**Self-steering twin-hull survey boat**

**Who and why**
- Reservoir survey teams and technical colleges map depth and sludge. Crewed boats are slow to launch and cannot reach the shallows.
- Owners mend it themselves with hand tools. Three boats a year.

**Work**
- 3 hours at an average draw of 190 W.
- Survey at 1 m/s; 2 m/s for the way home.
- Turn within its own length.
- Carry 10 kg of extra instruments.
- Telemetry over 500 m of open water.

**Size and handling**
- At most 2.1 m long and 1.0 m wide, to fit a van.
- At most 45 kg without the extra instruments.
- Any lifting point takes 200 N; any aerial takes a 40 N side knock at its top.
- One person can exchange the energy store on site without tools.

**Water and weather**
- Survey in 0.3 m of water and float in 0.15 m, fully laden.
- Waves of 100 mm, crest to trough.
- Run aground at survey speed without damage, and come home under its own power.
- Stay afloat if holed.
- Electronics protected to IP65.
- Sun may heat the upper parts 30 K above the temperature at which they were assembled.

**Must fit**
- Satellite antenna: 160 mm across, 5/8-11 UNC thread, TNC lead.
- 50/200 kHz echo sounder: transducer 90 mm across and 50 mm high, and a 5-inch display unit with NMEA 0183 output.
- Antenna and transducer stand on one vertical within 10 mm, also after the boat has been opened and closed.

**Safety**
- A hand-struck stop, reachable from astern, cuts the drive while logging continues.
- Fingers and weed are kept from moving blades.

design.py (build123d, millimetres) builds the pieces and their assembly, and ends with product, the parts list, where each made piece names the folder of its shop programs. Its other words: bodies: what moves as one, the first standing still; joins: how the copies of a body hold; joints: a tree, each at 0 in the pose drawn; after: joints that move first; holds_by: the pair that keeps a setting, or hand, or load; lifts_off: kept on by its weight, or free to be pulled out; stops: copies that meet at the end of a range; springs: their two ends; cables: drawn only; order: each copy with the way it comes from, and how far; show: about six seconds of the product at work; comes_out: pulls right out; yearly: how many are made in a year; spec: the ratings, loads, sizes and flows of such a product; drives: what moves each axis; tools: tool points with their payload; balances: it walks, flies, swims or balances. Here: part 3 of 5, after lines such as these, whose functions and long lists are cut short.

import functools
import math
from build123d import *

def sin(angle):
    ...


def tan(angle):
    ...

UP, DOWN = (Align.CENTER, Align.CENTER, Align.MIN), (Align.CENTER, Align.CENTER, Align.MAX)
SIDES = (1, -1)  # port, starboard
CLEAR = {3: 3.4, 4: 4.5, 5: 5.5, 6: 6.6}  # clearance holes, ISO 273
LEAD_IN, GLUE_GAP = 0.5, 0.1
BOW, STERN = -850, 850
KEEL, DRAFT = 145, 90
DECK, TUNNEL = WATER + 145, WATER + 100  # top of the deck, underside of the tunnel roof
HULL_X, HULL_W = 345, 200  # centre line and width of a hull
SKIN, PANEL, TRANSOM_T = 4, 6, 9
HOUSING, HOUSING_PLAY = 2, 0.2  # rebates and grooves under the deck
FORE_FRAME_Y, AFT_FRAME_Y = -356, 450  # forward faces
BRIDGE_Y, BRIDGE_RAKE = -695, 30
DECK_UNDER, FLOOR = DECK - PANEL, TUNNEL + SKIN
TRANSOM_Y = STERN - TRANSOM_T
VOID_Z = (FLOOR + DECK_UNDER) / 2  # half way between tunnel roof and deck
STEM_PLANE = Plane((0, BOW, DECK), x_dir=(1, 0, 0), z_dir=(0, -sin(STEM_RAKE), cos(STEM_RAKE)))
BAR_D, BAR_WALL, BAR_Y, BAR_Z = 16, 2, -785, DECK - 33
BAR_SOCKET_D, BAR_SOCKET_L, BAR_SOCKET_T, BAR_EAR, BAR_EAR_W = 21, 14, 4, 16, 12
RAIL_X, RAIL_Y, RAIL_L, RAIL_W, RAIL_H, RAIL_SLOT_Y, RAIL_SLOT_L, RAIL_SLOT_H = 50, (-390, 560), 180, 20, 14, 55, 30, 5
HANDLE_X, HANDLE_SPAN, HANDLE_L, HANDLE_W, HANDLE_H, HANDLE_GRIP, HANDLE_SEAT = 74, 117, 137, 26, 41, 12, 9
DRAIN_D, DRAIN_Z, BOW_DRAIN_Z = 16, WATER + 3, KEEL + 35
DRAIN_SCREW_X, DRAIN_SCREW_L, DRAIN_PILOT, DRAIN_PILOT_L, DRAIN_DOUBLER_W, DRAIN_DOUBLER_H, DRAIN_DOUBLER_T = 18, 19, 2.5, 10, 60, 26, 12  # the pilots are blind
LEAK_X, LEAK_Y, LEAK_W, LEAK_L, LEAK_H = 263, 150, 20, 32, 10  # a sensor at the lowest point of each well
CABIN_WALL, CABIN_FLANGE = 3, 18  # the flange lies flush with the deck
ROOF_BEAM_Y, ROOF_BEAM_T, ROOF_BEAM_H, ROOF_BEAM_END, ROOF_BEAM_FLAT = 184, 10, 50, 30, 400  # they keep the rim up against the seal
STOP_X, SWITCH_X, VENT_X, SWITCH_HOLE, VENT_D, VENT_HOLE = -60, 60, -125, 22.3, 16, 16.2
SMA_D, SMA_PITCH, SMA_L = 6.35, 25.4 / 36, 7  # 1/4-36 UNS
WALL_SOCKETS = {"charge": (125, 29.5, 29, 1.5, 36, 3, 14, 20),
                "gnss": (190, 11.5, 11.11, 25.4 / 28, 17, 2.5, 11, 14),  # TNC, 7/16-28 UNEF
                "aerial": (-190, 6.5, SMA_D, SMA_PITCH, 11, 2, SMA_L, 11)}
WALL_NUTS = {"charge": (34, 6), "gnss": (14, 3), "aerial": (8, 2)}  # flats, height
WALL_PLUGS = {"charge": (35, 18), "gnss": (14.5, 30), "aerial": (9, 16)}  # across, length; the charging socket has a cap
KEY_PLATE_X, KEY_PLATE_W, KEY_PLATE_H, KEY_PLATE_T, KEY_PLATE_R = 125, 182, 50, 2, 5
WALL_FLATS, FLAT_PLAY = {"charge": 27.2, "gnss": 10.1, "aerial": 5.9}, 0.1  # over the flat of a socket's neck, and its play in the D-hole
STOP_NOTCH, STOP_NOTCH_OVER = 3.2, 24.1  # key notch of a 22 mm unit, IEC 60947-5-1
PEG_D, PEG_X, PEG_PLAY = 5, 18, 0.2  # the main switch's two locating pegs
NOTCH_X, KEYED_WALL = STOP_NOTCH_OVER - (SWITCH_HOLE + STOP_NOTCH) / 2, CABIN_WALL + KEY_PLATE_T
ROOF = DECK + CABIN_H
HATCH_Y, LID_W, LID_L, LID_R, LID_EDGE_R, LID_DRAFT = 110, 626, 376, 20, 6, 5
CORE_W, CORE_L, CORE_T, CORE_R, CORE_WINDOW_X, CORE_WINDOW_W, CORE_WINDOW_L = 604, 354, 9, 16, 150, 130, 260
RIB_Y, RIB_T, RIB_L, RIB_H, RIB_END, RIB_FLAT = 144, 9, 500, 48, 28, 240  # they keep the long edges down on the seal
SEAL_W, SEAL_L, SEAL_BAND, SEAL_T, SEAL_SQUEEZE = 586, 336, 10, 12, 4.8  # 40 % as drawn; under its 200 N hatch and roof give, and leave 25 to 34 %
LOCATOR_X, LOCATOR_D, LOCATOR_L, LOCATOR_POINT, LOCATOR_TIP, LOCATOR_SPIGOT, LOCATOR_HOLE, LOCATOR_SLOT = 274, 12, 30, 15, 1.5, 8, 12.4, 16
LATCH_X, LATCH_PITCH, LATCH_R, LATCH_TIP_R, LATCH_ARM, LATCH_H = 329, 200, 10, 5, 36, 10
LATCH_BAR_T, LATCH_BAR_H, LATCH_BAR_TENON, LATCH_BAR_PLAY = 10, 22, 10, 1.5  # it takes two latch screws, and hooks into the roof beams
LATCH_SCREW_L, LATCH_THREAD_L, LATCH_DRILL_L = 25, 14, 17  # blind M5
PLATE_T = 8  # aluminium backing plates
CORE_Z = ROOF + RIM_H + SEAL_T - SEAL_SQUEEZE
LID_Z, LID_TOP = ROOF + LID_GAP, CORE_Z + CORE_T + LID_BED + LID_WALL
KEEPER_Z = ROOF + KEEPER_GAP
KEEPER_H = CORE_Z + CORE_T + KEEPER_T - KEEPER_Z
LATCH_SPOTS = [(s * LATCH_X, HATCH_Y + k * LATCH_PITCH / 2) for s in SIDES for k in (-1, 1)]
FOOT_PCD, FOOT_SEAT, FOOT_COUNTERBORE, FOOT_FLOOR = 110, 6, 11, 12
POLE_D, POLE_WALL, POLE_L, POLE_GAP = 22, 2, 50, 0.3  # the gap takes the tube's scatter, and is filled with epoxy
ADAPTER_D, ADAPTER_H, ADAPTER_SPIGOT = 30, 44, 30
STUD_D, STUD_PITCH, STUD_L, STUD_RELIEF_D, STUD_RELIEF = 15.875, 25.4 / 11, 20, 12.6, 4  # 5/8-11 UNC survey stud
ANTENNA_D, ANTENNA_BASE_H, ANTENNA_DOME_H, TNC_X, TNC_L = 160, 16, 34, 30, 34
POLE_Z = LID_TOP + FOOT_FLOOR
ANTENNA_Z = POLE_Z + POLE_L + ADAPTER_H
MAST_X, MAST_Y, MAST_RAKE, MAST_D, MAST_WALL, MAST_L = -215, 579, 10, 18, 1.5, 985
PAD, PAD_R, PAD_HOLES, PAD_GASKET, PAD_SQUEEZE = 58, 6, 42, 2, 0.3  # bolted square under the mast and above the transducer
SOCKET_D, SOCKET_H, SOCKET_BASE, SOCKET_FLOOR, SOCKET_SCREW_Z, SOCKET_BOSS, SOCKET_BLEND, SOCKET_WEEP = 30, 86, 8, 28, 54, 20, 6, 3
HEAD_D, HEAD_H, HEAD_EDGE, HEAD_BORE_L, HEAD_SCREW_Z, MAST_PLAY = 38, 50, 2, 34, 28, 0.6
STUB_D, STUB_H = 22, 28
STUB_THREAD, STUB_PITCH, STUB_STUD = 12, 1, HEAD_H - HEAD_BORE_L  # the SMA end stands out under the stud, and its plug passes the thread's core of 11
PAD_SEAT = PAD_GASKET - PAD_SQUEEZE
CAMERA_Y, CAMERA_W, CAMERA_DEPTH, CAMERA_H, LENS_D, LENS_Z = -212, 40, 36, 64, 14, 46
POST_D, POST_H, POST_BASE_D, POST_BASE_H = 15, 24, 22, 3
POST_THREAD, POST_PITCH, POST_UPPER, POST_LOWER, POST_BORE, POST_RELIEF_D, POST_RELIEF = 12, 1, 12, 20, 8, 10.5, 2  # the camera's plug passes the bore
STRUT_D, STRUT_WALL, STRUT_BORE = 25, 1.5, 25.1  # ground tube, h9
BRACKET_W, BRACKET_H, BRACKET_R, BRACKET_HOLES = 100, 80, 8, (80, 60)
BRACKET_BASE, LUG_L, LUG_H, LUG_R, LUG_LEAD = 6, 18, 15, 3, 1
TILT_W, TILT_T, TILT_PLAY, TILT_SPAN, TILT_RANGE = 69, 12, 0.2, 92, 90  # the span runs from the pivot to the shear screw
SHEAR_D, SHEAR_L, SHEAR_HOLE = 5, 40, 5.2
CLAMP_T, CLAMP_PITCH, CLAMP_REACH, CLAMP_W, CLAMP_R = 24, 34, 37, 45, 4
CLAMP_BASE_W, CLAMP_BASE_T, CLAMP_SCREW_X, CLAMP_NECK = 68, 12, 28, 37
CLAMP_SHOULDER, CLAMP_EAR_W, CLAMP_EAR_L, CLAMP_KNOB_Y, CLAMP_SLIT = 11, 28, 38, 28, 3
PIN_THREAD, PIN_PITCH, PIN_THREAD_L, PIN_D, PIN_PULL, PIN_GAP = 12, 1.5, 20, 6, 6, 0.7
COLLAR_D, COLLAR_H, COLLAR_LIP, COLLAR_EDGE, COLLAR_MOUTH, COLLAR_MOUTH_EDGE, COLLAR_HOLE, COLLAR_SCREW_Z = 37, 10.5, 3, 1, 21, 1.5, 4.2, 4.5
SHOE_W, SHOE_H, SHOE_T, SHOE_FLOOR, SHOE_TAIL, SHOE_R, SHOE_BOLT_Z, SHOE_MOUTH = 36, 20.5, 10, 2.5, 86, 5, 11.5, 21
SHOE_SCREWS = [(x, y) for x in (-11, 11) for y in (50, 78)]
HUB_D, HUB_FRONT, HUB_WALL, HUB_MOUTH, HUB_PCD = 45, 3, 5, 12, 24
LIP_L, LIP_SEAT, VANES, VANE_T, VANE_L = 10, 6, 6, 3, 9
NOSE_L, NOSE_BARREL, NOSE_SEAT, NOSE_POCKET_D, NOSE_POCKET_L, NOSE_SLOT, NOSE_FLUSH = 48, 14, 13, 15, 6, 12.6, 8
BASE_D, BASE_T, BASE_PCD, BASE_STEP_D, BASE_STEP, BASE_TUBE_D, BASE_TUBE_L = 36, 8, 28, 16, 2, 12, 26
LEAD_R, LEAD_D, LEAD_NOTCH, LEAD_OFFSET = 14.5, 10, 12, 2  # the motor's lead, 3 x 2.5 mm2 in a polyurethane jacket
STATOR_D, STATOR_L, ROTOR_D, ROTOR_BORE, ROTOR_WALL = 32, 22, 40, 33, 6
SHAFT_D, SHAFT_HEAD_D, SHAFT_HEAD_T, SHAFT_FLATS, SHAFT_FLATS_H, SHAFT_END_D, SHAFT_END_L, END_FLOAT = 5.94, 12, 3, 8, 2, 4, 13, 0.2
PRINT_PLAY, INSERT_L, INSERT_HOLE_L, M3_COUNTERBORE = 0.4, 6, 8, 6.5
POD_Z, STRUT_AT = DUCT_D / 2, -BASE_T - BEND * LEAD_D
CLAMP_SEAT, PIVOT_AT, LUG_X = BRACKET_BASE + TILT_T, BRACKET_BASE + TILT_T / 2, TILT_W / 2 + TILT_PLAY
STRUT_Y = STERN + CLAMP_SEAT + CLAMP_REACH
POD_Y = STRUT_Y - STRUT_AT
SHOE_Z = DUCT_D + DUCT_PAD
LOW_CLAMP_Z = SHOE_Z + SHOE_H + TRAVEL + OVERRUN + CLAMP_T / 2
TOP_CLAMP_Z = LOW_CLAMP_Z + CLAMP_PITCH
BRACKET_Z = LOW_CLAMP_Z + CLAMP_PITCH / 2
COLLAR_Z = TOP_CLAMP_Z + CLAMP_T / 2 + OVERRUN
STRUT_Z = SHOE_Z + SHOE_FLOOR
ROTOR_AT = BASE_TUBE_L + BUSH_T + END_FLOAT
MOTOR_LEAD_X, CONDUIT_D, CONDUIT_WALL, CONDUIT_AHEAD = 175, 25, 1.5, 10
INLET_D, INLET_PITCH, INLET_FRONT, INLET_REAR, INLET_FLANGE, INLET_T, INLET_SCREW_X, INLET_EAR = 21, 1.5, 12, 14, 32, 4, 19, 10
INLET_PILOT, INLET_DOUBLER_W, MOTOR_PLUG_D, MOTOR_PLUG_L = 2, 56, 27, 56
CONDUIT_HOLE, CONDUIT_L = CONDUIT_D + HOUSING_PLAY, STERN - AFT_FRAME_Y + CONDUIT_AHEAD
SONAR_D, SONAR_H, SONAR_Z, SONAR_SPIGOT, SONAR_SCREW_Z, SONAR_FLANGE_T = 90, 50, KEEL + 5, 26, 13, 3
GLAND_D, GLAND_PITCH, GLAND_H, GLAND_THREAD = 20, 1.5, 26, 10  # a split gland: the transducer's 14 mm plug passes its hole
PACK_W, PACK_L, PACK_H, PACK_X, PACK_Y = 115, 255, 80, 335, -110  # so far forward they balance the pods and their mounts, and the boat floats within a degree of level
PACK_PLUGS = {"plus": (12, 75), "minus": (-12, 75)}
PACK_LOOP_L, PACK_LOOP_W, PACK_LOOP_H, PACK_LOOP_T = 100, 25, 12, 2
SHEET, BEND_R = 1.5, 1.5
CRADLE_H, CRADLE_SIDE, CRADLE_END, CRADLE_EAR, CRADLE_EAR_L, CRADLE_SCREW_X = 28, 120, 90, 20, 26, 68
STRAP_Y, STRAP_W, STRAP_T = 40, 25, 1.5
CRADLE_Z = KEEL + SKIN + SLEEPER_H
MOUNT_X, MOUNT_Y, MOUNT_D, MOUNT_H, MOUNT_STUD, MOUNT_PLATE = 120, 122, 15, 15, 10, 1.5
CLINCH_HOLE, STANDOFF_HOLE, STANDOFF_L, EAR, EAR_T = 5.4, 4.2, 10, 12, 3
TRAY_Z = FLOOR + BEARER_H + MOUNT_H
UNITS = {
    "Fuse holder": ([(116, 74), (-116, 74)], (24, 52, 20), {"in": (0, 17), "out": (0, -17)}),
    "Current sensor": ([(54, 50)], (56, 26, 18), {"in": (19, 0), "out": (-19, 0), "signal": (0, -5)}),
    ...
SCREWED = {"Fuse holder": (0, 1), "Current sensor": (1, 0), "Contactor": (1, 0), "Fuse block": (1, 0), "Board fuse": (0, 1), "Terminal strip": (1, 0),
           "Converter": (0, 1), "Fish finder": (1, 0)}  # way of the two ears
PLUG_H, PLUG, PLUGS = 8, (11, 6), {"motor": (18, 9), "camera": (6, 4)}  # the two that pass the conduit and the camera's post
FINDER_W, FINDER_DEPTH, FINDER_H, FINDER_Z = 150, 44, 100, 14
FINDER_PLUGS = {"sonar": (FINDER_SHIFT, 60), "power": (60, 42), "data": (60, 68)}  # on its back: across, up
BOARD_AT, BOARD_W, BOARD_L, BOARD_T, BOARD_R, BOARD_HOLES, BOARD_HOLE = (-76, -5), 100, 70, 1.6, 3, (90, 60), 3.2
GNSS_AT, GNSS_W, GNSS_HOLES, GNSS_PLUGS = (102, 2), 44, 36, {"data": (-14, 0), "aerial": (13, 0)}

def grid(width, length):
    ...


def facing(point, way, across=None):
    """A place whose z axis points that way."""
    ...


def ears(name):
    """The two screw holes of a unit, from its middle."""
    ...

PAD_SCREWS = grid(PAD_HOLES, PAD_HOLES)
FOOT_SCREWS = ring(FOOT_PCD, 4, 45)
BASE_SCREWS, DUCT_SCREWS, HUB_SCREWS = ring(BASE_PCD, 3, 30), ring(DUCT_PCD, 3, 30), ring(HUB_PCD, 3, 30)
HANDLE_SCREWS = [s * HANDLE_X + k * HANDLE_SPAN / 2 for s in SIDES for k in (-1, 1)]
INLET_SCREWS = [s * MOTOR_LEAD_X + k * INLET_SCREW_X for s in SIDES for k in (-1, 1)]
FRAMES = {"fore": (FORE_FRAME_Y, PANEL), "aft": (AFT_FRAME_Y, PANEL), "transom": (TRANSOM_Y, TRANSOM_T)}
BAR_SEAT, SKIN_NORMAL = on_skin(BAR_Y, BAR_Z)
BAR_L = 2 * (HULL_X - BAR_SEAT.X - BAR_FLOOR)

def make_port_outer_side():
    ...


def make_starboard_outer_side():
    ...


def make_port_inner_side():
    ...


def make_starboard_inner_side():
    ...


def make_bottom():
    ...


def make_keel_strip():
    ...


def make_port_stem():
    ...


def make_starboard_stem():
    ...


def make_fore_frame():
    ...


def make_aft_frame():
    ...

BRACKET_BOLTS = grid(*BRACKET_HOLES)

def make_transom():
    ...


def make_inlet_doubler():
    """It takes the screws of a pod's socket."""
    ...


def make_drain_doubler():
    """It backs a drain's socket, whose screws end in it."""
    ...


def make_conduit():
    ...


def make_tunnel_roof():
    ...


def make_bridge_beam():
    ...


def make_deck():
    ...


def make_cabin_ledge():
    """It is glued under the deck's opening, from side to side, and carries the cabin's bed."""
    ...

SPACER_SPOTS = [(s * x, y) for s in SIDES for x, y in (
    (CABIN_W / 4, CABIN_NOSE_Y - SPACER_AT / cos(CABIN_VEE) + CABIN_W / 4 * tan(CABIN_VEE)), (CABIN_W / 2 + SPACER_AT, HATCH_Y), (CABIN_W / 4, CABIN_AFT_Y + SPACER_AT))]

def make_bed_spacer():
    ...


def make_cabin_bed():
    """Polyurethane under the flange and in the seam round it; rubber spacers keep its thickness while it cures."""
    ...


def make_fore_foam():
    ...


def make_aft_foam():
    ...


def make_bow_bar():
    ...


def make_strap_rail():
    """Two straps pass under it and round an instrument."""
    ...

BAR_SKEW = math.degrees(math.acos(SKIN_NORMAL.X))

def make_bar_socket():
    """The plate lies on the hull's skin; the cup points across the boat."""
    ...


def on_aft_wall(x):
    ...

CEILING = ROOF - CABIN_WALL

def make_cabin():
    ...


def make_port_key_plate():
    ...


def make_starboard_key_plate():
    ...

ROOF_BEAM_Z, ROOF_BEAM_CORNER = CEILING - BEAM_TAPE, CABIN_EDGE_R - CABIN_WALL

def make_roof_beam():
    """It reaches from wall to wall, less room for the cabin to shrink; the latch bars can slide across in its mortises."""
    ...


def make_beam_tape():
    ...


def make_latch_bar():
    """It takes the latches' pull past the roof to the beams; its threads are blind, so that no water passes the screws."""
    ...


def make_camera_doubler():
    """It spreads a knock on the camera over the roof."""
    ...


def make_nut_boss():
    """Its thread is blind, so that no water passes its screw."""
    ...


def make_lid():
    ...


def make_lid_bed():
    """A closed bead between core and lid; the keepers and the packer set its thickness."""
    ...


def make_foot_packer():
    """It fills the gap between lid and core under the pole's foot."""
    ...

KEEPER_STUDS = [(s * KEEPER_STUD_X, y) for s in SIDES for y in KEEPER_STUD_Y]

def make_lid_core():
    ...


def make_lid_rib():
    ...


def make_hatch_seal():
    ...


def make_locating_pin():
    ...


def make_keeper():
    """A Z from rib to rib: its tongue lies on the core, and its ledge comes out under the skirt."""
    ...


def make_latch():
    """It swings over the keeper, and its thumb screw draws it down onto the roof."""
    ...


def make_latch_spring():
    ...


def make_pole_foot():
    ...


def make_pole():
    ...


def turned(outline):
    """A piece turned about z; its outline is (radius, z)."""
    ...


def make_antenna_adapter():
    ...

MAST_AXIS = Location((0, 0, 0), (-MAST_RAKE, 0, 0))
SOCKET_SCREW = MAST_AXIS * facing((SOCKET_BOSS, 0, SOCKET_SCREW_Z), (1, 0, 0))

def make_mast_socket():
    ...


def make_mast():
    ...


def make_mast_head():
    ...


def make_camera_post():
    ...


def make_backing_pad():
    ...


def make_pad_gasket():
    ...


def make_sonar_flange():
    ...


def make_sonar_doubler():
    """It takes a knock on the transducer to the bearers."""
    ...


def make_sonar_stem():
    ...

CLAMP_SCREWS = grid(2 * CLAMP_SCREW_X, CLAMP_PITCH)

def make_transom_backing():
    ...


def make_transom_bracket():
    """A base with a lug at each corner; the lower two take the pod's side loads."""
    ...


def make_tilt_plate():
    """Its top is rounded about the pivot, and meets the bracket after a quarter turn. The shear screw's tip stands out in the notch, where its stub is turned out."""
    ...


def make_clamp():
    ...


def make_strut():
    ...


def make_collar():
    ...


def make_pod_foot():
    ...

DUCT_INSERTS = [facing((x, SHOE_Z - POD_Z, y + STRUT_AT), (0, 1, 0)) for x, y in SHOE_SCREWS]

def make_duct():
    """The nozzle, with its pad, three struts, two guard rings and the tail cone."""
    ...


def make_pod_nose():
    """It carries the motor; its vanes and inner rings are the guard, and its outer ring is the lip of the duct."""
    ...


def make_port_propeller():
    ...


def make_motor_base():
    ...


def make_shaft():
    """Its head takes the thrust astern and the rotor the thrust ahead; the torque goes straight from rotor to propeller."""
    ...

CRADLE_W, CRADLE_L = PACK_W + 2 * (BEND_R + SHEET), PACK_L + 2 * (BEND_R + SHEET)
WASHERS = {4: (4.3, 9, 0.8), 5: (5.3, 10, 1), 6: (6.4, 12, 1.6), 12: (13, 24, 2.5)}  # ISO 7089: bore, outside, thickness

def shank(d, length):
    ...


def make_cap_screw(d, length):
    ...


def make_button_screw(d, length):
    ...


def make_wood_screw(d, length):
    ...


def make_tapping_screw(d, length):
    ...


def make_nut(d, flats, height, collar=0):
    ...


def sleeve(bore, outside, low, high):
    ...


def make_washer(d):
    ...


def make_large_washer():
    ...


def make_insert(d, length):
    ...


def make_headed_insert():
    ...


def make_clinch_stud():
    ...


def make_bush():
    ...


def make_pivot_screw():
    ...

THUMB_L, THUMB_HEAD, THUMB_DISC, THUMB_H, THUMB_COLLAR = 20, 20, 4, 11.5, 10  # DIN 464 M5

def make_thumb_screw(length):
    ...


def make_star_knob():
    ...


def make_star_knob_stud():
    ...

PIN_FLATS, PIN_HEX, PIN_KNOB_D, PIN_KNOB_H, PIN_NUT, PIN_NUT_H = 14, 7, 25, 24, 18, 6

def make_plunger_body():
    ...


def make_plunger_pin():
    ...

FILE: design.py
def make_mount_plate():
    return turned([*shank(4, MOUNT_STUD), (MOUNT_D / 2 - 0.3, 0), (MOUNT_D / 2 - 0.3, MOUNT_PLATE), (0, MOUNT_PLATE)])


def make_mount_rubber():
    return turned([(0, MOUNT_PLATE), (MOUNT_D / 2, MOUNT_PLATE), (MOUNT_D / 2, MOUNT_H - MOUNT_PLATE), (0, MOUNT_H - MOUNT_PLATE)])


GLAND_FLATS, GLAND_HEX, GLAND_BORE, VENT_FLATS, VENT_THREAD, VENT_NUT, VENT_NUT_H = 24, 5.5, 7, 19, 10, 22, 5


def make_gland():
    with BuildPart() as gland:
        add(make_nut(GLAND_BORE, GLAND_FLATS, GLAND_HEX))
        with Locations((0, 0, GLAND_HEX + 1)):
            add(make_nut(GLAND_BORE, GLAND_FLATS, GLAND_H / 3))
        add(turned([(GLAND_BORE / 2, -GLAND_THREAD), (GLAND_D / 2 - 1, -GLAND_THREAD), (GLAND_D / 2, 1 - GLAND_THREAD), (GLAND_D / 2, GLAND_H / 2),
                    (GLAND_FLATS / 2 - LEAD_IN, GLAND_H / 2), (GLAND_FLATS / 2 - LEAD_IN, GLAND_H - 4), (GLAND_BORE, GLAND_H), (GLAND_BORE / 2, GLAND_H)]))
    return gland.part


def make_vent():
    with BuildPart() as vent:
        add(make_nut(GLAND_BORE, VENT_FLATS, GLAND_HEX))
        add(turned([(GLAND_BORE / 2, -VENT_THREAD), (VENT_D / 2, -VENT_THREAD), (VENT_D / 2, GLAND_HEX), (VENT_FLATS / 2, GLAND_HEX),
                    (VENT_FLATS / 2, 2 * GLAND_HEX), (0, 2 * GLAND_HEX + 1), (0, GLAND_HEX), (GLAND_BORE / 2, GLAND_HEX)]))
    return vent.part


def make_wall_socket(name):
    """Its flange seals on the outside of the wall, and its neck has a flat; its contacts are not drawn"""
    _, _, d, _, flange, t, front, rear = WALL_SOCKETS[name]
    with BuildPart() as socket:
        add(turned([*shank(d, rear), (flange / 2, 0), (flange / 2, t), (d / 2, t), (d / 2, t + front), (0, t + front)]))
        with Locations((0, WALL_FLATS[name])):
            Box(d, d, rear, align=DOWN, mode=Mode.SUBTRACT)
    return socket.part


def make_wall_nut(name):
    return make_nut(WALL_SOCKETS[name][2], *WALL_NUTS[name])


def screw_plug(thread_d, deep, outside, length):
    """A fluted ring that screws over a socket, and behind it the plug's body; from the ring's mouth."""
    ring_l, body = min(length, 1.5 * deep), 0.4 * outside
    with BuildPart() as plug:
        Cylinder(outside / 2, ring_l, align=UP)
        with PolarLocations(outside / 2, 12):
            Hole(0.04 * outside)
        if length > ring_l:
            add(turned([(0, ring_l), (body, ring_l), (body, 0.8 * length), (0.7 * body, length), (0, length)]))
        Cylinder(thread_d / 2, deep, align=UP, mode=Mode.SUBTRACT)
    return plug.part


def make_wall_plug(name):
    _, _, d, _, _, _, front, _ = WALL_SOCKETS[name]
    return screw_plug(d, front, *WALL_PLUGS[name])


def make_motor_socket():
    with BuildPart() as socket:
        with BuildSketch():
            Circle(INLET_FLANGE / 2)
            SlotCenterToCenter(2 * INLET_SCREW_X, INLET_EAR)
        extrude(amount=INLET_T)
        add(turned([*shank(INLET_D, INLET_REAR), (INLET_D / 2, INLET_T + INLET_FRONT), (0, INLET_T + INLET_FRONT)]))
        with Locations(*[(s * INLET_SCREW_X, 0) for s in SIDES]):
            Hole(CLEAR[3] / 2)
    return socket.part


def make_motor_plug():
    return screw_plug(INLET_D, INLET_FRONT, MOTOR_PLUG_D, MOTOR_PLUG_L)


def make_grommet(hole, inside, panel, barb):
    bore, groove, lip = inside / 2, hole / 2, hole / 2 + 2
    return turned([(bore, -2), (lip - 1, -2), (lip, 0), (groove, 0), (groove, panel), (groove + barb, panel), (groove + barb - 1, panel + 2), (bore, panel + 2)])


DRAIN_THREAD, DRAIN_L, DRAIN_FLANGE, DRAIN_FLANGE_T, DRAIN_EAR, DRAIN_EAR_HOLE = 12, 9, 24, 4, 11, 3.8
DRAIN_HEAD, DRAIN_HEAD_T, DRAIN_WING_T, DRAIN_WING_H = 20, 3, 4, 10


def make_drain_socket():
    """Its two screws take the torque of the plug."""
    with BuildPart() as socket:
        with BuildSketch():
            Circle(DRAIN_FLANGE / 2)
            SlotCenterToCenter(2 * DRAIN_SCREW_X, DRAIN_EAR)
        extrude(amount=DRAIN_FLANGE_T)
        add(turned([*shank(DRAIN_D, DRAIN_L), (0, 0)]))
        Hole(DRAIN_THREAD / 2)
        with Locations(*[(s * DRAIN_SCREW_X, 0) for s in SIDES]):
            Hole(DRAIN_EAR_HOLE / 2)
    return socket.part


def make_drain_plug():
    with BuildPart() as plug:
        Box(DRAIN_WING_T, DRAIN_HEAD - 2, DRAIN_HEAD_T + DRAIN_WING_H, align=UP)
        fillet(plug.edges().group_by(Axis.Z)[-1].filter_by(Axis.X), DRAIN_WING_T)
        add(turned([*shank(DRAIN_THREAD, DRAIN_L + DRAIN_FLANGE_T), (DRAIN_HEAD / 2, 0), (DRAIN_HEAD / 2, DRAIN_HEAD_T), (0, DRAIN_HEAD_T)]))
    return plug.part


def make_handle():
    outer, inner, lean = HANDLE_L / 2, HANDLE_SPAN - HANDLE_L / 2, HANDLE_H / 5
    with BuildSketch() as side:
        Polygon((-outer, 0), (outer, 0), (outer - lean, HANDLE_H), (lean - outer, HANDLE_H), align=None)
        fillet(side.vertices().group_by(Axis.Y)[-1], 1.5 * HANDLE_GRIP)
        RectangleRounded(2 * inner, 2 * (HANDLE_H - HANDLE_GRIP), HANDLE_GRIP, mode=Mode.SUBTRACT)
    with BuildPart() as handle:
        with BuildSketch(Plane.XZ):
            add(side.sketch)
        extrude(amount=HANDLE_W / 2, both=True)
        fillet(handle.edges().filter_by(lambda e: e.bounding_box().size.Y < 1 < e.bounding_box().max.Z), HANDLE_GRIP / 4)
        with Locations(*[(s * HANDLE_SPAN / 2, 0, HANDLE_H) for s in SIDES]):
            CounterBoreHole(CLEAR[5] / 2, 5, HANDLE_H - HANDLE_SEAT)
    return handle.part


# ---------------------------------------------------------------- Bought units


def make_stator():
    """Twelve wound teeth, potted in epoxy; the boss in which its lead is potted keys it to the base."""
    with BuildPart() as stator:
        add(sleeve(BASE_TUBE_D + GLUE_GAP / 2, STATOR_D, BASE_STEP, BASE_STEP + STATOR_L))
        with Locations((0, 0, BASE_STEP + 3)), PolarLocations(STATOR_D / 2, 12, 15):
            Box(1, 1.5, STATOR_L - 6, align=UP, mode=Mode.SUBTRACT)
        with Locations((0, LEAD_R, BASE_STEP)):
            Cylinder((LEAD_NOTCH - PRINT_PLAY) / 2, BASE_STEP + BASE_T, align=DOWN)
    return stator.part


def make_rotor():
    """A steel bell with fourteen coated magnets."""
    magnets, back = ROTOR_BORE / 2 + 1.5, ROTOR_AT + ROTOR_WALL
    with BuildPart() as rotor:
        add(turned([(magnets, HUB_FRONT), (ROTOR_D / 2, HUB_FRONT), (ROTOR_D / 2, back), (SHAFT_END_D / 2 + 0.02, back), (SHAFT_END_D / 2 + 0.02, ROTOR_AT), (magnets, ROTOR_AT)]))
        with Locations((0, 0, HUB_FRONT + 1)), PolarLocations(ROTOR_BORE / 2 + 1, 14):
            Box(2, 6, STATOR_L - 3, align=UP)
        with Locations(*HUB_SCREWS):
            Hole(3 / 2)
    return rotor.part


def make_antenna_base():
    with BuildPart() as base:
        add(turned([(STUD_D / 2, 0), (0.27 * ANTENNA_D, 0), (0.4 * ANTENNA_D, ANTENNA_BASE_H / 2), (0.46 * ANTENNA_D, ANTENNA_BASE_H), (ADAPTER_D / 2, ANTENNA_BASE_H),
                    (ADAPTER_D / 2, STUD_L + 6), (0, STUD_L + 6), (0, STUD_L + 2), (STUD_D / 2, STUD_L + 2)]))
        with Locations((TNC_X, 0, 0)):  # TNC socket with its plug
            Cylinder(7, TNC_L * 0.6, align=DOWN)
            Cylinder(4, TNC_L, align=DOWN)
    return base.part


def make_antenna_dome():
    low, rim, top, wall = ANTENNA_BASE_H, ANTENNA_BASE_H + 7, ANTENNA_BASE_H + ANTENNA_DOME_H, 3
    with BuildPart() as dome:
        with BuildSketch(Plane.XZ):
            with BuildLine():
                Polyline((0, top), (0, top - wall), (0.42 * ANTENNA_D, rim), (0.42 * ANTENNA_D, low), (ANTENNA_D / 2 - wall, low))
                ThreePointArc((ANTENNA_D / 2 - wall, low), (ANTENNA_D / 2, (low + rim) / 2), (ANTENNA_D / 2 - 2, rim))
                TangentArc((0, top), (ANTENNA_D / 2 - 2, rim), tangent=(1, 0))
            make_face()
        revolve(axis=Axis.Z)
    return dome.part


def make_stub_antenna():
    """Its plug is tightened in the open; then the head is spun onto the stud, and the lead is let down the mast."""
    with BuildPart() as stub:
        Cylinder(STUB_D / 2, STUB_H, align=UP)
        fillet(stub.edges().group_by(Axis.Z)[-1], STUB_D / 4)
        add(turned([*shank(STUB_THREAD, STUB_STUD), (0, 0)]))
        Cylinder(SMA_D / 2, STUB_STUD + SMA_L, align=DOWN)
    return stub.part


def make_camera():
    with BuildPart() as camera:
        Box(CAMERA_W, CAMERA_DEPTH, CAMERA_H, align=UP)
        fillet(camera.edges(), (CAMERA_DEPTH - POST_D) / 2)
        Cylinder(POST_THREAD / 2, POST_UPPER + 2, align=UP, mode=Mode.SUBTRACT)
        with Locations(facing((0, -CAMERA_DEPTH / 2, LENS_Z), (0, -1, 0))):
            Hole(LENS_D / 2, 3)
    return camera.part


def make_lens():
    return turned([(0, -3), (LENS_D / 2, -3), (LENS_D / 2, 0), (LENS_D / 4, 1), (0, 1.3)])


def make_transducer():
    spigot = STRUT_D / 2 - STRUT_WALL - HOUSING_PLAY
    with BuildPart() as head:
        add(turned([(0, 0), (SONAR_D / 2 - 3, 0), (SONAR_D / 2, 3), (SONAR_D / 2, 0.6 * SONAR_H), (STRUT_D * 0.7, SONAR_H), (spigot, SONAR_H),
                    (spigot, SONAR_H + SONAR_SPIGOT - 1), (spigot - 1, SONAR_H + SONAR_SPIGOT), (0, SONAR_H + SONAR_SPIGOT)]))
        with Locations(facing((0, 0, SONAR_H + SONAR_SCREW_Z), (1, 0, 0))):
            Hole(4 / 2)
    return head.part


def make_pack():
    with BuildPart() as pack:
        Box(PACK_W, PACK_L, PACK_H, align=UP)
        fillet(pack.edges().filter_by(Axis.Z), 8)
        fillet(pack.edges().group_by(Axis.Z)[-1], 3)
        for x, y in PACK_PLUGS.values():  # the two poles of its keyed plug
            with Locations((x, y, PACK_H)):
                Box(24, 16, PLUG_H / 2, align=UP)
                Cylinder(4.5, PLUG_H, align=UP)
        with BuildSketch(Plane.XZ):  # its carrying loop of webbing, lying slack
            with Locations((0, PACK_H)):
                SlotOverall(PACK_LOOP_L, 2 * PACK_LOOP_H)
                SlotOverall(PACK_LOOP_L - 2 * PACK_LOOP_T, 2 * (PACK_LOOP_H - PACK_LOOP_T), mode=Mode.SUBTRACT)
        extrude(amount=PACK_LOOP_W / 2, both=True)
    return pack.part

def make_leak_sensor():
    """Potted; its two electrodes end 1 above the floor."""
    with BuildPart() as sensor:
        Box(LEAK_W, LEAK_L, LEAK_H, align=UP)
        fillet(sensor.edges().filter_by(Axis.Z), 3)
        with Locations(*[facing((s * LEAK_W / 4, LEAK_L / 2, 2), (0, 1, 0)) for s in SIDES]):
            Cylinder(1, 4, align=UP)
    return sensor.part


def make_strap():
    top = SHEET + PACK_H
    with BuildSketch() as held:
        Polygon(*[(s * x, z) for s in SIDES for x, z in ((CRADLE_W / 2, 0), (CRADLE_W / 2, CRADLE_H), (PACK_W / 2, top))[::s]], align=None)
    with BuildSketch() as band:
        offset(held.sketch, STRAP_T)
        add(held.sketch, mode=Mode.SUBTRACT)
    with BuildPart() as strap:
        with BuildSketch(Plane.XZ):
            add(band.sketch)
        extrude(amount=STRAP_W / 2, both=True)
        with Locations((0, 0, top + STRAP_T)):  # the end that laps over
            Box(0.8 * PACK_W, STRAP_W, STRAP_T, align=UP)
    return strap.part


def unit(name, power=(), fins=0):
    """A case with its ears, and a lug or a keyed plug on each terminal."""
    _, (w, l, h), terminals = UNITS[name]
    with BuildPart() as case:
        with BuildSketch():
            RectangleRounded(w, l, 3)
        extrude(amount=h)
        chamfer(case.edges().group_by(Axis.Z)[-1], 1)
        for k in range(fins):
            with Locations(*[(s * w / 2, 0, h * (k + 1) / (fins + 1)) for s in SIDES]):
                Box(4, l, 1.5, mode=Mode.SUBTRACT)
        if name in SCREWED:
            with BuildSketch():
                with Locations(*ears(name)):
                    Rectangle(EAR, EAR)
                    Circle(CLEAR[4] / 2, mode=Mode.SUBTRACT)
            extrude(amount=EAR_T)
        for key, (x, y) in terminals.items():
            with Locations((x, y, h)):
                if key in power:
                    add(make_nut(4, 10, PLUG_H / 2))
                    Cylinder(3.5, PLUG_H, align=UP)
                else:
                    wide, deep = PLUGS.get(key, PLUG)
                    Box(wide, deep, PLUG_H, align=UP)
                    with Locations((0, deep / 2)):
                        Box(3, 2, PLUG_H - 2, align=UP)
    return case.part


def make_fuse_holder():
    return unit("Fuse holder", ("in", "out"))


def make_current_sensor():
    return unit("Current sensor", ("in", "out"))


def make_contactor():
    return unit("Contactor", ("in", "out", "tap"))


def make_fuse_block():
    return unit("Fuse block", ("in", "port", "starboard"))


def make_board_fuse():
    return unit("Board fuse", ("in", "out"))


def make_terminal_strip():
    return unit("Terminal strip", range(6))


def make_speed_controller():
    return unit("Speed controller", ("plus", "minus"), 2)


def make_converter():
    return unit("Converter", fins=4)


def make_autopilot():
    return unit("Autopilot")


def make_logger():
    return unit("Logger", fins=3)


def make_modem():
    return unit("Modem")


def make_radio_receiver():
    return unit("Radio receiver")


def make_fish_finder():
    with BuildPart() as finder:
        with Locations((0, 0, FINDER_Z)):
            Box(FINDER_W, FINDER_DEPTH, FINDER_H, align=UP)
        fillet(finder.edges().filter_by(Axis.Y), 10)
        with Locations((-15, -FINDER_DEPTH / 2, FINDER_Z + FINDER_H / 2)):  # the screen
            Box(0.7 * FINDER_W, 3, 0.75 * FINDER_H, mode=Mode.SUBTRACT)
        with Locations(*[facing((0.38 * FINDER_W, -FINDER_DEPTH / 2, FINDER_Z + k * FINDER_H / 5), (0, -1, 0)) for k in range(1, 5)]):
            Cylinder(6, 4)
        with Locations(*[facing((x, FINDER_DEPTH / 2, z), (0, 1, 0)) for x, z in FINDER_PLUGS.values()]):
            Cylinder(7, PLUG_H, align=UP)
        Box(FINDER_W / 2, FINDER_DEPTH / 2, FINDER_Z, align=UP)
        add(unit("Fish finder"))
    return finder.part


def make_gnss_receiver():
    with BuildPart() as receiver:
        Box(GNSS_W, GNSS_W, BOARD_T, align=UP)
        Box(16, 22, BOARD_T + 2.4, align=UP)
        with Locations(*GNSS_PLUGS.values()):
            Box(7, 10, PLUG_H, align=UP)
        with Locations(*grid(GNSS_HOLES, GNSS_HOLES)):
            Hole(BOARD_HOLE / 2)
    return receiver.part


SWITCH_D, SWITCH_NUT, SWITCH_NUT_H, SWITCH_NECK = 22, 29, 6, 13  # 22 mm panel units
STOP_COLLAR, STOP_COLLAR_H, STOP_HEAD, STOP_HEAD_H, STOP_RISE, STOP_STEM, STOP_TRAVEL = 29.5, 11, 40, 19, 39, 18.04, 5
STOP_PANEL, STOP_DEEP, STOP_BLOCK_W, STOP_BLOCK_L, STOP_SCREW, STOP_WAY = 2, 47, 9.7, 38, 5.5, 4.5
STOP_WIRES = [(0, s * (STOP_BLOCK_L / 2 - 6), 8 - STOP_DEEP) for s in SIDES]
ISOLATOR_D, ISOLATOR_L, KEY_D, KEY_H, KEY_CAM_D, KEY_CAM_H = 46, 36, 14, 30, 18, 3
ISOLATOR_LUGS = {"port": (-12, 7), "starboard": (-12, -7), "out": (12, 0)}
CHARGE_POLES = {"port": (4, 7), "starboard": (4, -7), "minus": (-7, 0)}


def make_stop_body():
    with BuildPart() as body:
        Cylinder(STOP_COLLAR / 2, STOP_COLLAR_H, align=UP)
        fillet(body.edges().group_by(Axis.Z)[-1], 1.2)
        Cylinder(SWITCH_D / 2, SWITCH_NECK, align=DOWN)
        with BuildSketch():  # its key
            with Locations((0, -NOTCH_X / 2)):
                SlotCenterToCenter(NOTCH_X, STOP_NOTCH - PEG_PLAY, rotation=90)
        extrude(amount=PEG_PLAY - KEYED_WALL)
        with Locations((0, 0, STOP_COLLAR_H)):
            Hole(STOP_STEM / 2 + 0.15, STOP_TRAVEL + 1)
    return body.part


def make_stop_head():
    arrows = 0.19 * STOP_HEAD
    with BuildPart() as head:
        with Locations((0, 0, STOP_RISE)):
            Cylinder(STOP_HEAD / 2, STOP_HEAD_H, align=DOWN)
        fillet(head.edges().group_by(Axis.Z)[-1], STOP_HEAD_H / 2)
        fillet(head.edges().group_by(Axis.Z)[0], 1.5)
        with Locations((0, 0, STOP_COLLAR_H - 0.8)):
            Cylinder(STOP_STEM / 2, STOP_RISE - STOP_COLLAR_H - 2, align=UP)
        with BuildSketch(Plane.XY.offset(STOP_RISE)):  # the way to turn it free
            for angle in (0, 120, 240):
                SlotArc(CenterArc((0, 0), arrows, angle, 60), 0.035 * STOP_HEAD)
            with PolarLocations(arrows, 3):
                RegularPolygon(0.07 * STOP_HEAD, 3, rotation=30)
        extrude(amount=-0.7, mode=Mode.SUBTRACT)
    return head.part


def make_switch_nut():
    with BuildPart() as nut:
        add(sleeve(SWITCH_D, SWITCH_NUT, -STOP_PANEL - SWITCH_NUT_H, -STOP_PANEL))
        with PolarLocations(SWITCH_NUT / 2, 12):
            Hole(0.05 * SWITCH_NUT)
    return nut.part


def make_stop_contacts():
    with BuildPart() as contacts:
        with Locations((0, 0, -SWITCH_NECK)):
            Box(STOP_COLLAR, STOP_COLLAR, SWITCH_NUT_H, align=DOWN)
        fillet(contacts.edges().filter_by(Axis.Z), 2)
        with Locations((0, 0, -STOP_DEEP)):
            Box(STOP_BLOCK_W, STOP_BLOCK_L, STOP_DEEP - SWITCH_NECK - SWITCH_NUT_H, align=UP)
        with Locations(*[(0, s * STOP_BLOCK_L / 2, 8 - STOP_DEEP) for s in SIDES]):
            Box(STOP_WAY, 12, STOP_WAY, mode=Mode.SUBTRACT)
        with Locations(*[(0, s * (STOP_BLOCK_L / 2 - 5), 1 - STOP_DEEP) for s in SIDES]):  # sunk terminal screws
            Cylinder(STOP_SCREW / 2 + 0.5, 4, mode=Mode.SUBTRACT)
            Cylinder(STOP_SCREW / 2, 2.4, align=UP)
            Box(STOP_SCREW, 1, 1.6, mode=Mode.SUBTRACT)
    return contacts.part


def make_isolator():
    back, bore, cam = -KEYED_WALL - ISOLATOR_L, KEY_D / 2 + 0.15, KEY_CAM_D / 2 + 0.15
    with BuildPart() as switch:
        add(turned([(0, back), (ISOLATOR_D / 2, back), (ISOLATOR_D / 2, -KEYED_WALL), (SWITCH_D / 2, -KEYED_WALL), (SWITCH_D / 2, SWITCH_NECK),
                    (bore, SWITCH_NECK), (bore, KEY_CAM_H + 0.2), (cam, KEY_CAM_H + 0.2), (cam, 0), (0, 0)]))
        with Locations(*[(x, y, back) for x, y in ISOLATOR_LUGS.values()]):
            Cylinder(4.5, PLUG_H, align=DOWN)
        with Locations(*[(s * PEG_X, 0, -KEYED_WALL) for s in SIDES]):
            Cylinder(PEG_D / 2, KEY_PLATE_T - PEG_PLAY, align=UP)
    return switch.part


def make_isolator_key():
    with BuildPart() as key:
        Cylinder(KEY_D / 2, SWITCH_NECK + 3, align=UP)
        Cylinder(KEY_CAM_D / 2, KEY_CAM_H, align=UP)
        with Locations((0, 0, SWITCH_NECK + 1)):
            Box(5, SWITCH_D - 2, KEY_H - SWITCH_NECK, align=UP)
        fillet(key.edges().group_by(Axis.Z)[-1].filter_by(Axis.X), 5)
    return key.part


# ---------------------------------------------------------------- Places; of a pair, port comes first

UPWARD, DOWNWARD, AFT, AHEAD = (0, 0, 1), (0, 0, -1), (0, 1, 0), (0, -1, 0)
HULLS = [Location((s * HULL_X, 0, 0)) for s in SIDES]
PODS = [facing((s * HULL_X, POD_Y, POD_Z), AFT, (-1, 0, 0)) for s in SIDES]
STRUTS = [Location((s * HULL_X, STRUT_Y, 0)) for s in SIDES]
CLAMPS = [Location((s * HULL_X, STRUT_Y, z), (0, 90 - s * 90, 0)) for s in SIDES for z in (LOW_CLAMP_Z, TOP_CLAMP_Z)]
BRACKETS = [facing((s * HULL_X, STERN, BRACKET_Z), AFT, (-1, 0, 0)) for s in SIDES]
PIVOTS = [Vector(s * HULL_X, STERN + PIVOT_AT, BRACKET_Z + TILT_SPAN / 2) for s in SIDES]
SHEARS = [facing(pivot + Vector(BRACKET_W / 2, 0, -TILT_SPAN), (1, 0, 0)) for pivot in PIVOTS]
PIN_AT = STRUT_D / 2 + PIN_GAP + PIN_THREAD_L
PINS = [facing((s * (HULL_X + PIN_AT), STRUT_Y, TOP_CLAMP_Z), (s, 0, 0), UPWARD) for s in SIDES]
KNOB_WAYS = [s * k for s in SIDES for k in (1, -1)]  # the lower knob outboard and the upper inboard, so that fingers get round both
KNOBS = [facing(at.position + Vector(s * CLAMP_EAR_W / 2, CLAMP_KNOB_Y, 0), (s, 0, 0)) for s, at in zip(KNOB_WAYS, CLAMPS)]
BAR_SOCKETS = [facing((s * (HULL_X - BAR_SEAT.X), BAR_Y, BAR_Z), (-s * SKIN_NORMAL.X, SKIN_NORMAL.Y, SKIN_NORMAL.Z),
                      (-s * sin(BAR_SKEW), -SKIN_NORMAL.Y / tan(BAR_SKEW), -SKIN_NORMAL.Z / tan(BAR_SKEW))) for s in SIDES]
CRADLES = [Location((s * PACK_X, PACK_Y, CRADLE_Z)) for s in SIDES]
LID, TRAY = Location((0, HATCH_Y, LID_Z)), Location((0, HATCH_Y, TRAY_Z))
MAST_FOOT = Location((MAST_X, MAST_Y, DECK + PAD_SEAT))
MAST_HEAD = MAST_FOOT * MAST_AXIS * Location((0, 0, SOCKET_FLOOR + MAST_L - HEAD_BORE_L))
CAMERA = Location((0, CAMERA_Y, ROOF + POST_H))
SONAR = Location((0, HATCH_Y, SONAR_Z))
INLETS = [facing((s * MOTOR_LEAD_X, STERN, VOID_Z), AFT, (1, 0, 0)) for s in SIDES]
WALL = {name: on_aft_wall(sizes[0]) for name, sizes in WALL_SOCKETS.items()}
KEY_PLATES = [on_aft_wall(s * KEY_PLATE_X) * Location((0, 0, -CABIN_WALL), (0, 180, 0)) for s in SIDES]
WALL_MOUTHS = {name: WALL[name] * Location((0, 0, sizes[5])) for name, sizes in WALL_SOCKETS.items()}
DRAIN_WALLS = [(facing((s * HULL_X, y + t, z), AFT, (1, 0, 0)), t) for (y, t), z in ((FRAMES["transom"], DRAIN_Z), (FRAMES["fore"], BOW_DRAIN_Z)) for s in SIDES]
DRAINS = [at for at, _ in DRAIN_WALLS]
LEAKS = [Location((s * LEAK_X, LEAK_Y, KEEL + SKIN)) for s in SIDES]
HALF_TURNS = [Location((0, 0, 0), 90 - s * 90) for s in SIDES]  # a port piece as it lies to starboard
STOP_BUTTON = on_aft_wall(STOP_X) * Location((0, 0, 0), -90)
FLIP = Location((0, 0, 0), (180, 0, 0))
AERIAL_PLUG = MAST_HEAD * Location((0, 0, HEAD_BORE_L)) * FLIP


def up(z, x=0, y=0):
    return Location((x, y, z))


def across(name):
    """The place of a frame, which is drawn lying."""
    y, t = FRAMES[name]
    return facing((0, y + t, 0), AHEAD, (1, 0, 0))


def on_tray(name):
    return [TRAY * up(SHEET, x, y) for x, y in UNITS[name][0]]


def each(part, places):
    return [place * part for place in places]


if __name__ == "__main__":
    m5x20, m5x25, m4x8 = make_cap_screw(5, 20), make_cap_screw(5, 25), make_button_screw(4, 8)
    washer_4, washer_5, lock_nut_4 = make_washer(4), make_washer(5), make_nut(4, 7, 3.2, 1.8)
    keeper_seats = [facing((x, HATCH_Y + y, CORE_Z), DOWNWARD) for x, y in KEEPER_STUDS]
    foot_seats = [up(LID_TOP + FOOT_SEAT, x, HATCH_Y + y) for x, y in FOOT_SCREWS]
    socket_seats = [MAST_FOOT * up(SOCKET_BASE, x, y) for x, y in PAD_SCREWS]
    sonar_seats = [facing((x, HATCH_Y + y, TUNNEL - PAD_SEAT - SONAR_FLANGE_T), DOWNWARD) for x, y in PAD_SCREWS]
    assembly = Compound(children=[
        up(TUNNEL) * make_tunnel_roof(),  # Tunnel roof-1
        HULLS[0] * make_port_inner_side(),  # Port inner side-1
        HULLS[1] * make_starboard_inner_side(),  # Starboard inner side-1
        HULLS[0] * make_port_outer_side(),  # Port outer side-1
        HULLS[1] * make_starboard_outer_side(),  # Starboard outer side-1
        *each(make_bottom(), HULLS),  # Bottom
        *each(make_keel_strip(), HULLS),  # Keel strip
        HULLS[0] * STEM_PLANE.location * make_port_stem(),  # Port stem-1
        HULLS[1] * STEM_PLANE.location * make_starboard_stem(),  # Starboard stem-1
        across("fore") * make_fore_frame(),  # Fore frame-1
        across("aft") * make_aft_frame(),  # Aft frame-1
        across("transom") * make_transom(),  # Transom-1
        up(DECK_UNDER, 0, BRIDGE_Y) * make_bridge_beam(),  # Bridge beam-1
        up(DECK_UNDER) * make_deck(),  # Deck-1
        *each(make_strap_rail(), [hull * up(DECK, k * RAIL_X, y) for hull in HULLS for y in RAIL_Y for k in SIDES]),  # Strap rail
        up(DECK_UNDER - SKIN) * make_cabin_ledge(),  # Cabin ledge-1
        up(DECK_UNDER) * make_cabin_bed(),  # Cabin bed-1
        *each(make_bed_spacer(), [facing((x, y, DECK_UNDER), DOWNWARD) for x, y in SPACER_SPOTS]),  # Bed spacer
        *each(make_fore_foam(), [hull * up(0, 0, FORE_FRAME_Y) for hull in HULLS]),  # Fore foam
        *each(make_aft_foam(), [hull * up(0, 0, AFT_FRAME_Y + PANEL) for hull in HULLS]),  # Aft foam
        facing((-BAR_L / 2, BAR_Y, BAR_Z), (1, 0, 0)) * make_bow_bar(),  # Bow bar-1
        *each(make_bar_socket(), BAR_SOCKETS),  # Bar socket
        *each(make_wood_screw(4, 25), [at * up(BAR_SOCKET_T, 0, k * BAR_EAR) for at in BAR_SOCKETS for k in SIDES]),  # Bar screw
        *each(make_handle(), [facing((s * HANDLE_X, STERN, VOID_Z), AFT, (1, 0, 0)) for s in SIDES]),  # Handle
        *each(m5x25, [facing((x, STERN + HANDLE_SEAT, VOID_Z), AFT) for x in HANDLE_SCREWS]),  # Handle screw
        *each(make_nut_boss(), [facing((x, TRANSOM_Y, VOID_Z), AFT) for x in HANDLE_SCREWS]),  # Nut boss
        *each(make_inlet_doubler(), [at * up(-2 * TRANSOM_T) for at in INLETS]),  # Inlet doubler
        *each(make_conduit(), [at * up(-CONDUIT_L) for at in INLETS]),  # Conduit
        *each(make_motor_socket(), INLETS),  # Motor socket
        *each(make_tapping_screw(2.9, 19), [facing((x, STERN + INLET_T, VOID_Z), AFT) for x in INLET_SCREWS]),  # Inlet screw
        *each(make_motor_plug(), [at * up(INLET_T) for at in INLETS]),  # Motor plug
        *each(make_drain_doubler(), [at * up(-wall - DRAIN_DOUBLER_T) for at, wall in DRAIN_WALLS]),  # Drain doubler
        *each(make_drain_socket(), DRAINS),  # Drain socket
        *each(make_tapping_screw(3.5, DRAIN_SCREW_L), [at * up(DRAIN_FLANGE_T, s * DRAIN_SCREW_X) for at in DRAINS for s in SIDES]),  # Drain screw
        *each(make_drain_plug(), [at * up(DRAIN_FLANGE_T) for at in DRAINS]),  # Drain plug
        up(FLOOR + SKIN + PLATE_T, 0, HATCH_Y) * make_gland(),  # Gland-1
        up(0) * make_cabin(),  # Cabin-1
        *each(make_roof_beam(), [facing((0, HATCH_Y + k * ROOF_BEAM_Y + ROOF_BEAM_T / 2, ROOF_BEAM_Z), AHEAD, (1, 0, 0)) for k in (-1, 1)]),  # Roof beam
        *each(make_beam_tape(), [up(ROOF_BEAM_Z, 0, HATCH_Y + k * ROOF_BEAM_Y) for k in (-1, 1)]),  # Beam tape
        *each(make_latch_bar(), [facing((s * LATCH_X - LATCH_BAR_T / 2, HATCH_Y, CEILING), (1, 0, 0), AFT) for s in SIDES]),  # Latch bar
        *each(make_latch_spring(), [up(ROOF, x, y) for x, y in LATCH_SPOTS]),  # Latch spring
        *each(make_latch(), [up(ROOF, x, y) for x, y in LATCH_SPOTS]),  # Latch
        *each(make_thumb_screw(LATCH_SCREW_L), [up(ROOF + LATCH_H, x, y) for x, y in LATCH_SPOTS]),  # Latch screw
        KEY_PLATES[0] * make_port_key_plate(),  # Port key plate-1
        KEY_PLATES[1] * make_starboard_key_plate(),  # Starboard key plate-1
        WALL["charge"] * make_wall_socket("charge"),  # Charging socket-1
        WALL["charge"] * FLIP * up(KEYED_WALL) * make_wall_nut("charge"),  # Charging nut-1
        WALL_MOUTHS["charge"] * make_wall_plug("charge"),  # Charging cap-1
        WALL["gnss"] * make_wall_socket("gnss"),  # TNC socket-1
        WALL["gnss"] * FLIP * up(KEYED_WALL) * make_wall_nut("gnss"),  # TNC nut-1
        WALL_MOUTHS["gnss"] * make_wall_plug("gnss"),  # TNC plug-1
        WALL["aerial"] * make_wall_socket("aerial"),  # SMA socket-1
        WALL["aerial"] * FLIP * up(KEYED_WALL) * make_wall_nut("aerial"),  # SMA nut-1
        WALL_MOUTHS["aerial"] * make_wall_plug("aerial"),  # SMA plug-1
        on_aft_wall(VENT_X) * FLIP * up(KEYED_WALL) * make_nut(VENT_D, VENT_NUT, VENT_NUT_H),  # Vent nut-1
        on_aft_wall(VENT_X) * make_vent(),  # Vent-1
        STOP_BUTTON * make_stop_body(),  # Stop button body-1
        STOP_BUTTON * make_stop_head(),  # Stop button head-1
        STOP_BUTTON * up(STOP_PANEL - KEYED_WALL) * make_switch_nut(),  # Stop button nut-1
        STOP_BUTTON * make_stop_contacts(),  # Stop button contacts-1
        on_aft_wall(SWITCH_X) * make_isolator(),  # Main switch-1
        on_aft_wall(SWITCH_X) * make_isolator_key(),  # Main switch key-1
        on_aft_wall(SWITCH_X) * up(STOP_PANEL + SWITCH_NUT_H) * make_switch_nut(),  # Main switch nut-1
        up(ROOF, 0, CAMERA_Y) * make_camera_post(),  # Camera post-1
        up(CEILING - PANEL, 0, CAMERA_Y) * make_camera_doubler(),  # Camera doubler-1
        facing((0, CAMERA_Y, CEILING - PANEL), DOWNWARD) * make_washer(12),  # Camera washer-1
        facing((0, CAMERA_Y, CEILING - PANEL - WASHERS[12][2]), DOWNWARD) * make_nut(POST_THREAD, 18, 6),  # Camera nut-1
        CAMERA * make_camera(),  # Camera-1
        CAMERA * facing((0, -CAMERA_DEPTH / 2, LENS_Z), AHEAD) * make_lens(),  # Camera lens-1
        LID * make_lid(),  # Lid-1
        up(CORE_Z, 0, HATCH_Y) * make_lid_core(),  # Lid core-1
        *each(make_lid_rib(), [facing((0, HATCH_Y + k * RIB_Y + RIB_T / 2, CORE_Z), AHEAD, (1, 0, 0)) for k in (-1, 1)]),  # Lid rib
        up(CORE_Z - SEAL_T, 0, HATCH_Y) * make_hatch_seal(),  # Hatch seal-1
        *each(make_locating_pin(), [up(CORE_Z, s * LOCATOR_X, HATCH_Y) for s in SIDES]),  # Locating pin
        *each(make_keeper(), [up(KEEPER_Z, 0, HATCH_Y) * turn for turn in HALF_TURNS]),  # Keeper
        *each(make_clinch_stud(), [facing((x, HATCH_Y + y, KEEPER_Z + KEEPER_H), DOWNWARD) for x, y in KEEPER_STUDS]),  # Keeper stud
        *each(washer_4, keeper_seats),  # Keeper washer
        *each(lock_nut_4, [at * up(WASHERS[4][2]) for at in keeper_seats]),  # Keeper nut
        up(CORE_Z + CORE_T, 0, HATCH_Y) * make_lid_bed(),  # Lid bed-1
        up(CORE_Z + CORE_T, 0, HATCH_Y) * make_foot_packer(),  # Foot packer-1
        up(LID_TOP, 0, HATCH_Y) * make_pole_foot(),  # Pole foot-1
        *each(washer_5, foot_seats + socket_seats + sonar_seats),  # Sealing washer
        *each(make_cap_screw(5, 30), [at * up(WASHERS[5][2]) for at in foot_seats]),  # Foot bolt
        *each(make_large_washer(), [facing((x, HATCH_Y + y, CORE_Z), DOWNWARD) for x, y in FOOT_SCREWS]),  # Foot washer
        *each(make_nut(5, 8, 4.7, 1.5), [facing((x, HATCH_Y + y, CORE_Z - WASHERS[5][2]), DOWNWARD) for x, y in FOOT_SCREWS]),  # Foot nut
        up(POLE_Z, 0, HATCH_Y) * make_pole(),  # Pole-1
        up(POLE_Z + POLE_L, 0, HATCH_Y) * make_antenna_adapter(),  # Antenna adapter-1
        up(ANTENNA_Z, 0, HATCH_Y) * make_antenna_base(),  # GNSS antenna-1
        up(ANTENNA_Z, 0, HATCH_Y) * make_antenna_dome(),  # GNSS radome-1
        up(FLOOR, 0, HATCH_Y) * make_sonar_doubler(),  # Sonar doubler-1
        *each(make_backing_pad(), [up(DECK_UNDER - PLATE_T, MAST_X, MAST_Y), up(FLOOR + SKIN, 0, HATCH_Y)]),  # Backing pad
        *each(make_pad_gasket(), [up(DECK, MAST_X, MAST_Y), up(TUNNEL - PAD_GASKET, 0, HATCH_Y)]),  # Pad gasket
        MAST_FOOT * make_mast_socket(),  # Mast socket-1
        *each(m5x25, [at * up(WASHERS[5][2]) for at in socket_seats]),  # Socket screw
        MAST_FOOT * SOCKET_SCREW * make_insert(5, 8),  # Socket insert-1
        MAST_FOOT * MAST_AXIS * up(SOCKET_FLOOR) * make_mast(),  # Mast-1
        MAST_HEAD * make_mast_head(),  # Mast head-1
        *each(make_thumb_screw(THUMB_L), [MAST_FOOT * SOCKET_SCREW * up(MAST_D / 2 + THUMB_L - SOCKET_BOSS), MAST_HEAD * facing((-MAST_D / 2 - THUMB_L, 0, HEAD_SCREW_Z), (-1, 0, 0))]),  # Mast screw
        MAST_HEAD * up(HEAD_H) * make_stub_antenna(),  # Telemetry antenna-1
        AERIAL_PLUG * make_wall_plug("aerial"),  # SMA plug-2
        up(TUNNEL - PAD_SEAT - SONAR_FLANGE_T, 0, HATCH_Y) * make_sonar_flange(),  # Sonar flange-1
        SONAR * up(SONAR_H) * make_sonar_stem(),  # Sonar stem-1
        *each(m5x20, [at * up(WASHERS[5][2]) for at in sonar_seats]),  # Sonar screw
        SONAR * make_transducer(),  # Transducer-1
        *each(make_button_screw(4, 10), [SONAR * facing((s * STRUT_D / 2, 0, SONAR_H + SONAR_SCREW_Z), (s, 0, 0)) for s in SIDES]),  # Transducer screw
        *each(make_transom_backing(), [at * up(-TRANSOM_T - PLATE_T) for at in BRACKETS]),  # Transom backing
        *each(make_transom_bracket(), BRACKETS),  # Transom bracket
        *each(make_cap_screw(6, 25), [at * up(BRACKET_BASE, x, y) for at in BRACKETS for x, y in BRACKET_BOLTS]),  # Bracket bolt
        *each(make_tilt_plate(), [at * up(BRACKET_BASE) for at in BRACKETS]),  # Tilt plate
        *each(make_pivot_screw(), [facing(pivot + Vector(s * TILT_W / 2, 0, 0), (s, 0, 0)) for pivot in PIVOTS for s in SIDES]),  # Pivot screw
        *each(make_cap_screw(SHEAR_D, SHEAR_L), SHEARS),  # Shear screw
        *each(make_clamp(), CLAMPS),  # Clamp
        *each(washer_5, [at * up(CLAMP_SEAT + CLAMP_BASE_T, x, y) for at in BRACKETS for x, y in CLAMP_SCREWS]),  # Clamp washer
        *each(m5x20, [at * up(CLAMP_SEAT + CLAMP_BASE_T + WASHERS[5][2], x, y) for at in BRACKETS for x, y in CLAMP_SCREWS]),  # Clamp screw
        *each(make_headed_insert(), [at * FLIP * up(CLAMP_EAR_W) for at in KNOBS]),  # Clamp insert
        *each(make_washer(6), KNOBS),  # Knob washer
        *each(make_star_knob(), [at * up(WASHERS[6][2]) for at in KNOBS]),  # Star knob
        *each(make_star_knob_stud(), [at * up(WASHERS[6][2]) for at in KNOBS]),  # Knob stud
        *each(make_plunger_body(), PINS),  # Pin body
        *each(make_plunger_pin(), PINS),  # Height pin
        *each(make_nut(PIN_THREAD, PIN_NUT, PIN_NUT_H), [at * up(CLAMP_W / 2 - PIN_AT) for at in PINS]),  # Pin nut
        *each(make_strut(), [at * up(STRUT_Z) * turn for at, turn in zip(STRUTS, HALF_TURNS)]),  # Strut

        *each(make_collar(), [at * up(COLLAR_Z) for at in STRUTS]),  # Collar
        *each(m4x8, [at * facing((k * COLLAR_D / 2, 0, COLLAR_Z + COLLAR_SCREW_Z), (k, 0, 0)) for at in STRUTS for k in SIDES]),  # Collar screw
        *each(make_pod_foot(), [at * up(SHOE_Z) for at in STRUTS]),  # Pod foot
        *each(m4x8, [at * facing((k * SHOE_W / 2, 0, SHOE_Z + SHOE_BOLT_Z), (k, 0, 0)) for at in STRUTS for k in SIDES]),  # Strut screw
        *each(make_cap_screw(4, 16), [at * up(SHOE_Z + SHOE_T, x, y) for at in STRUTS for x, y in SHOE_SCREWS]),  # Pod screw
        *each(make_duct(), PODS),  # Duct
        *each(make_insert(4, INSERT_L), [pod * at for pod in PODS for at in DUCT_INSERTS]),  # Pad insert
        *each(make_insert(3, INSERT_L), [pod * up(0, x, y) * FLIP for pod in PODS for x, y in DUCT_SCREWS]),  # Duct insert
        *each(make_pod_nose(), PODS),  # Pod nose
        *each(make_cap_screw(3, 12), [pod * up(-LIP_SEAT, x, y) * FLIP for pod in PODS for x, y in DUCT_SCREWS]),  # Duct screw
        *each(make_cap_screw(3, 12), [pod * up(-NOSE_SEAT, x, y) * FLIP for pod in PODS for x, y in BASE_SCREWS]),  # Motor screw
        *each(make_motor_base(), PODS),  # Motor base
        *each(make_bush(), [pod * up(-BASE_T) * FLIP for pod in PODS]),  # Front bush
        *each(make_bush(), [pod * up(BASE_TUBE_L) for pod in PODS]),  # Rear bush
        *each(make_stator(), PODS),  # Stator
        *each(make_shaft(), PODS),  # Shaft
        *each(make_rotor(), PODS),  # Rotor
        *each(washer_4, [pod * up(ROTOR_AT + ROTOR_WALL) for pod in PODS]),  # Shaft washer
        *each(lock_nut_4, [pod * up(ROTOR_AT + ROTOR_WALL + WASHERS[4][2]) for pod in PODS]),  # Shaft nut
        PODS[0] * make_port_propeller(),  # Port propeller-1
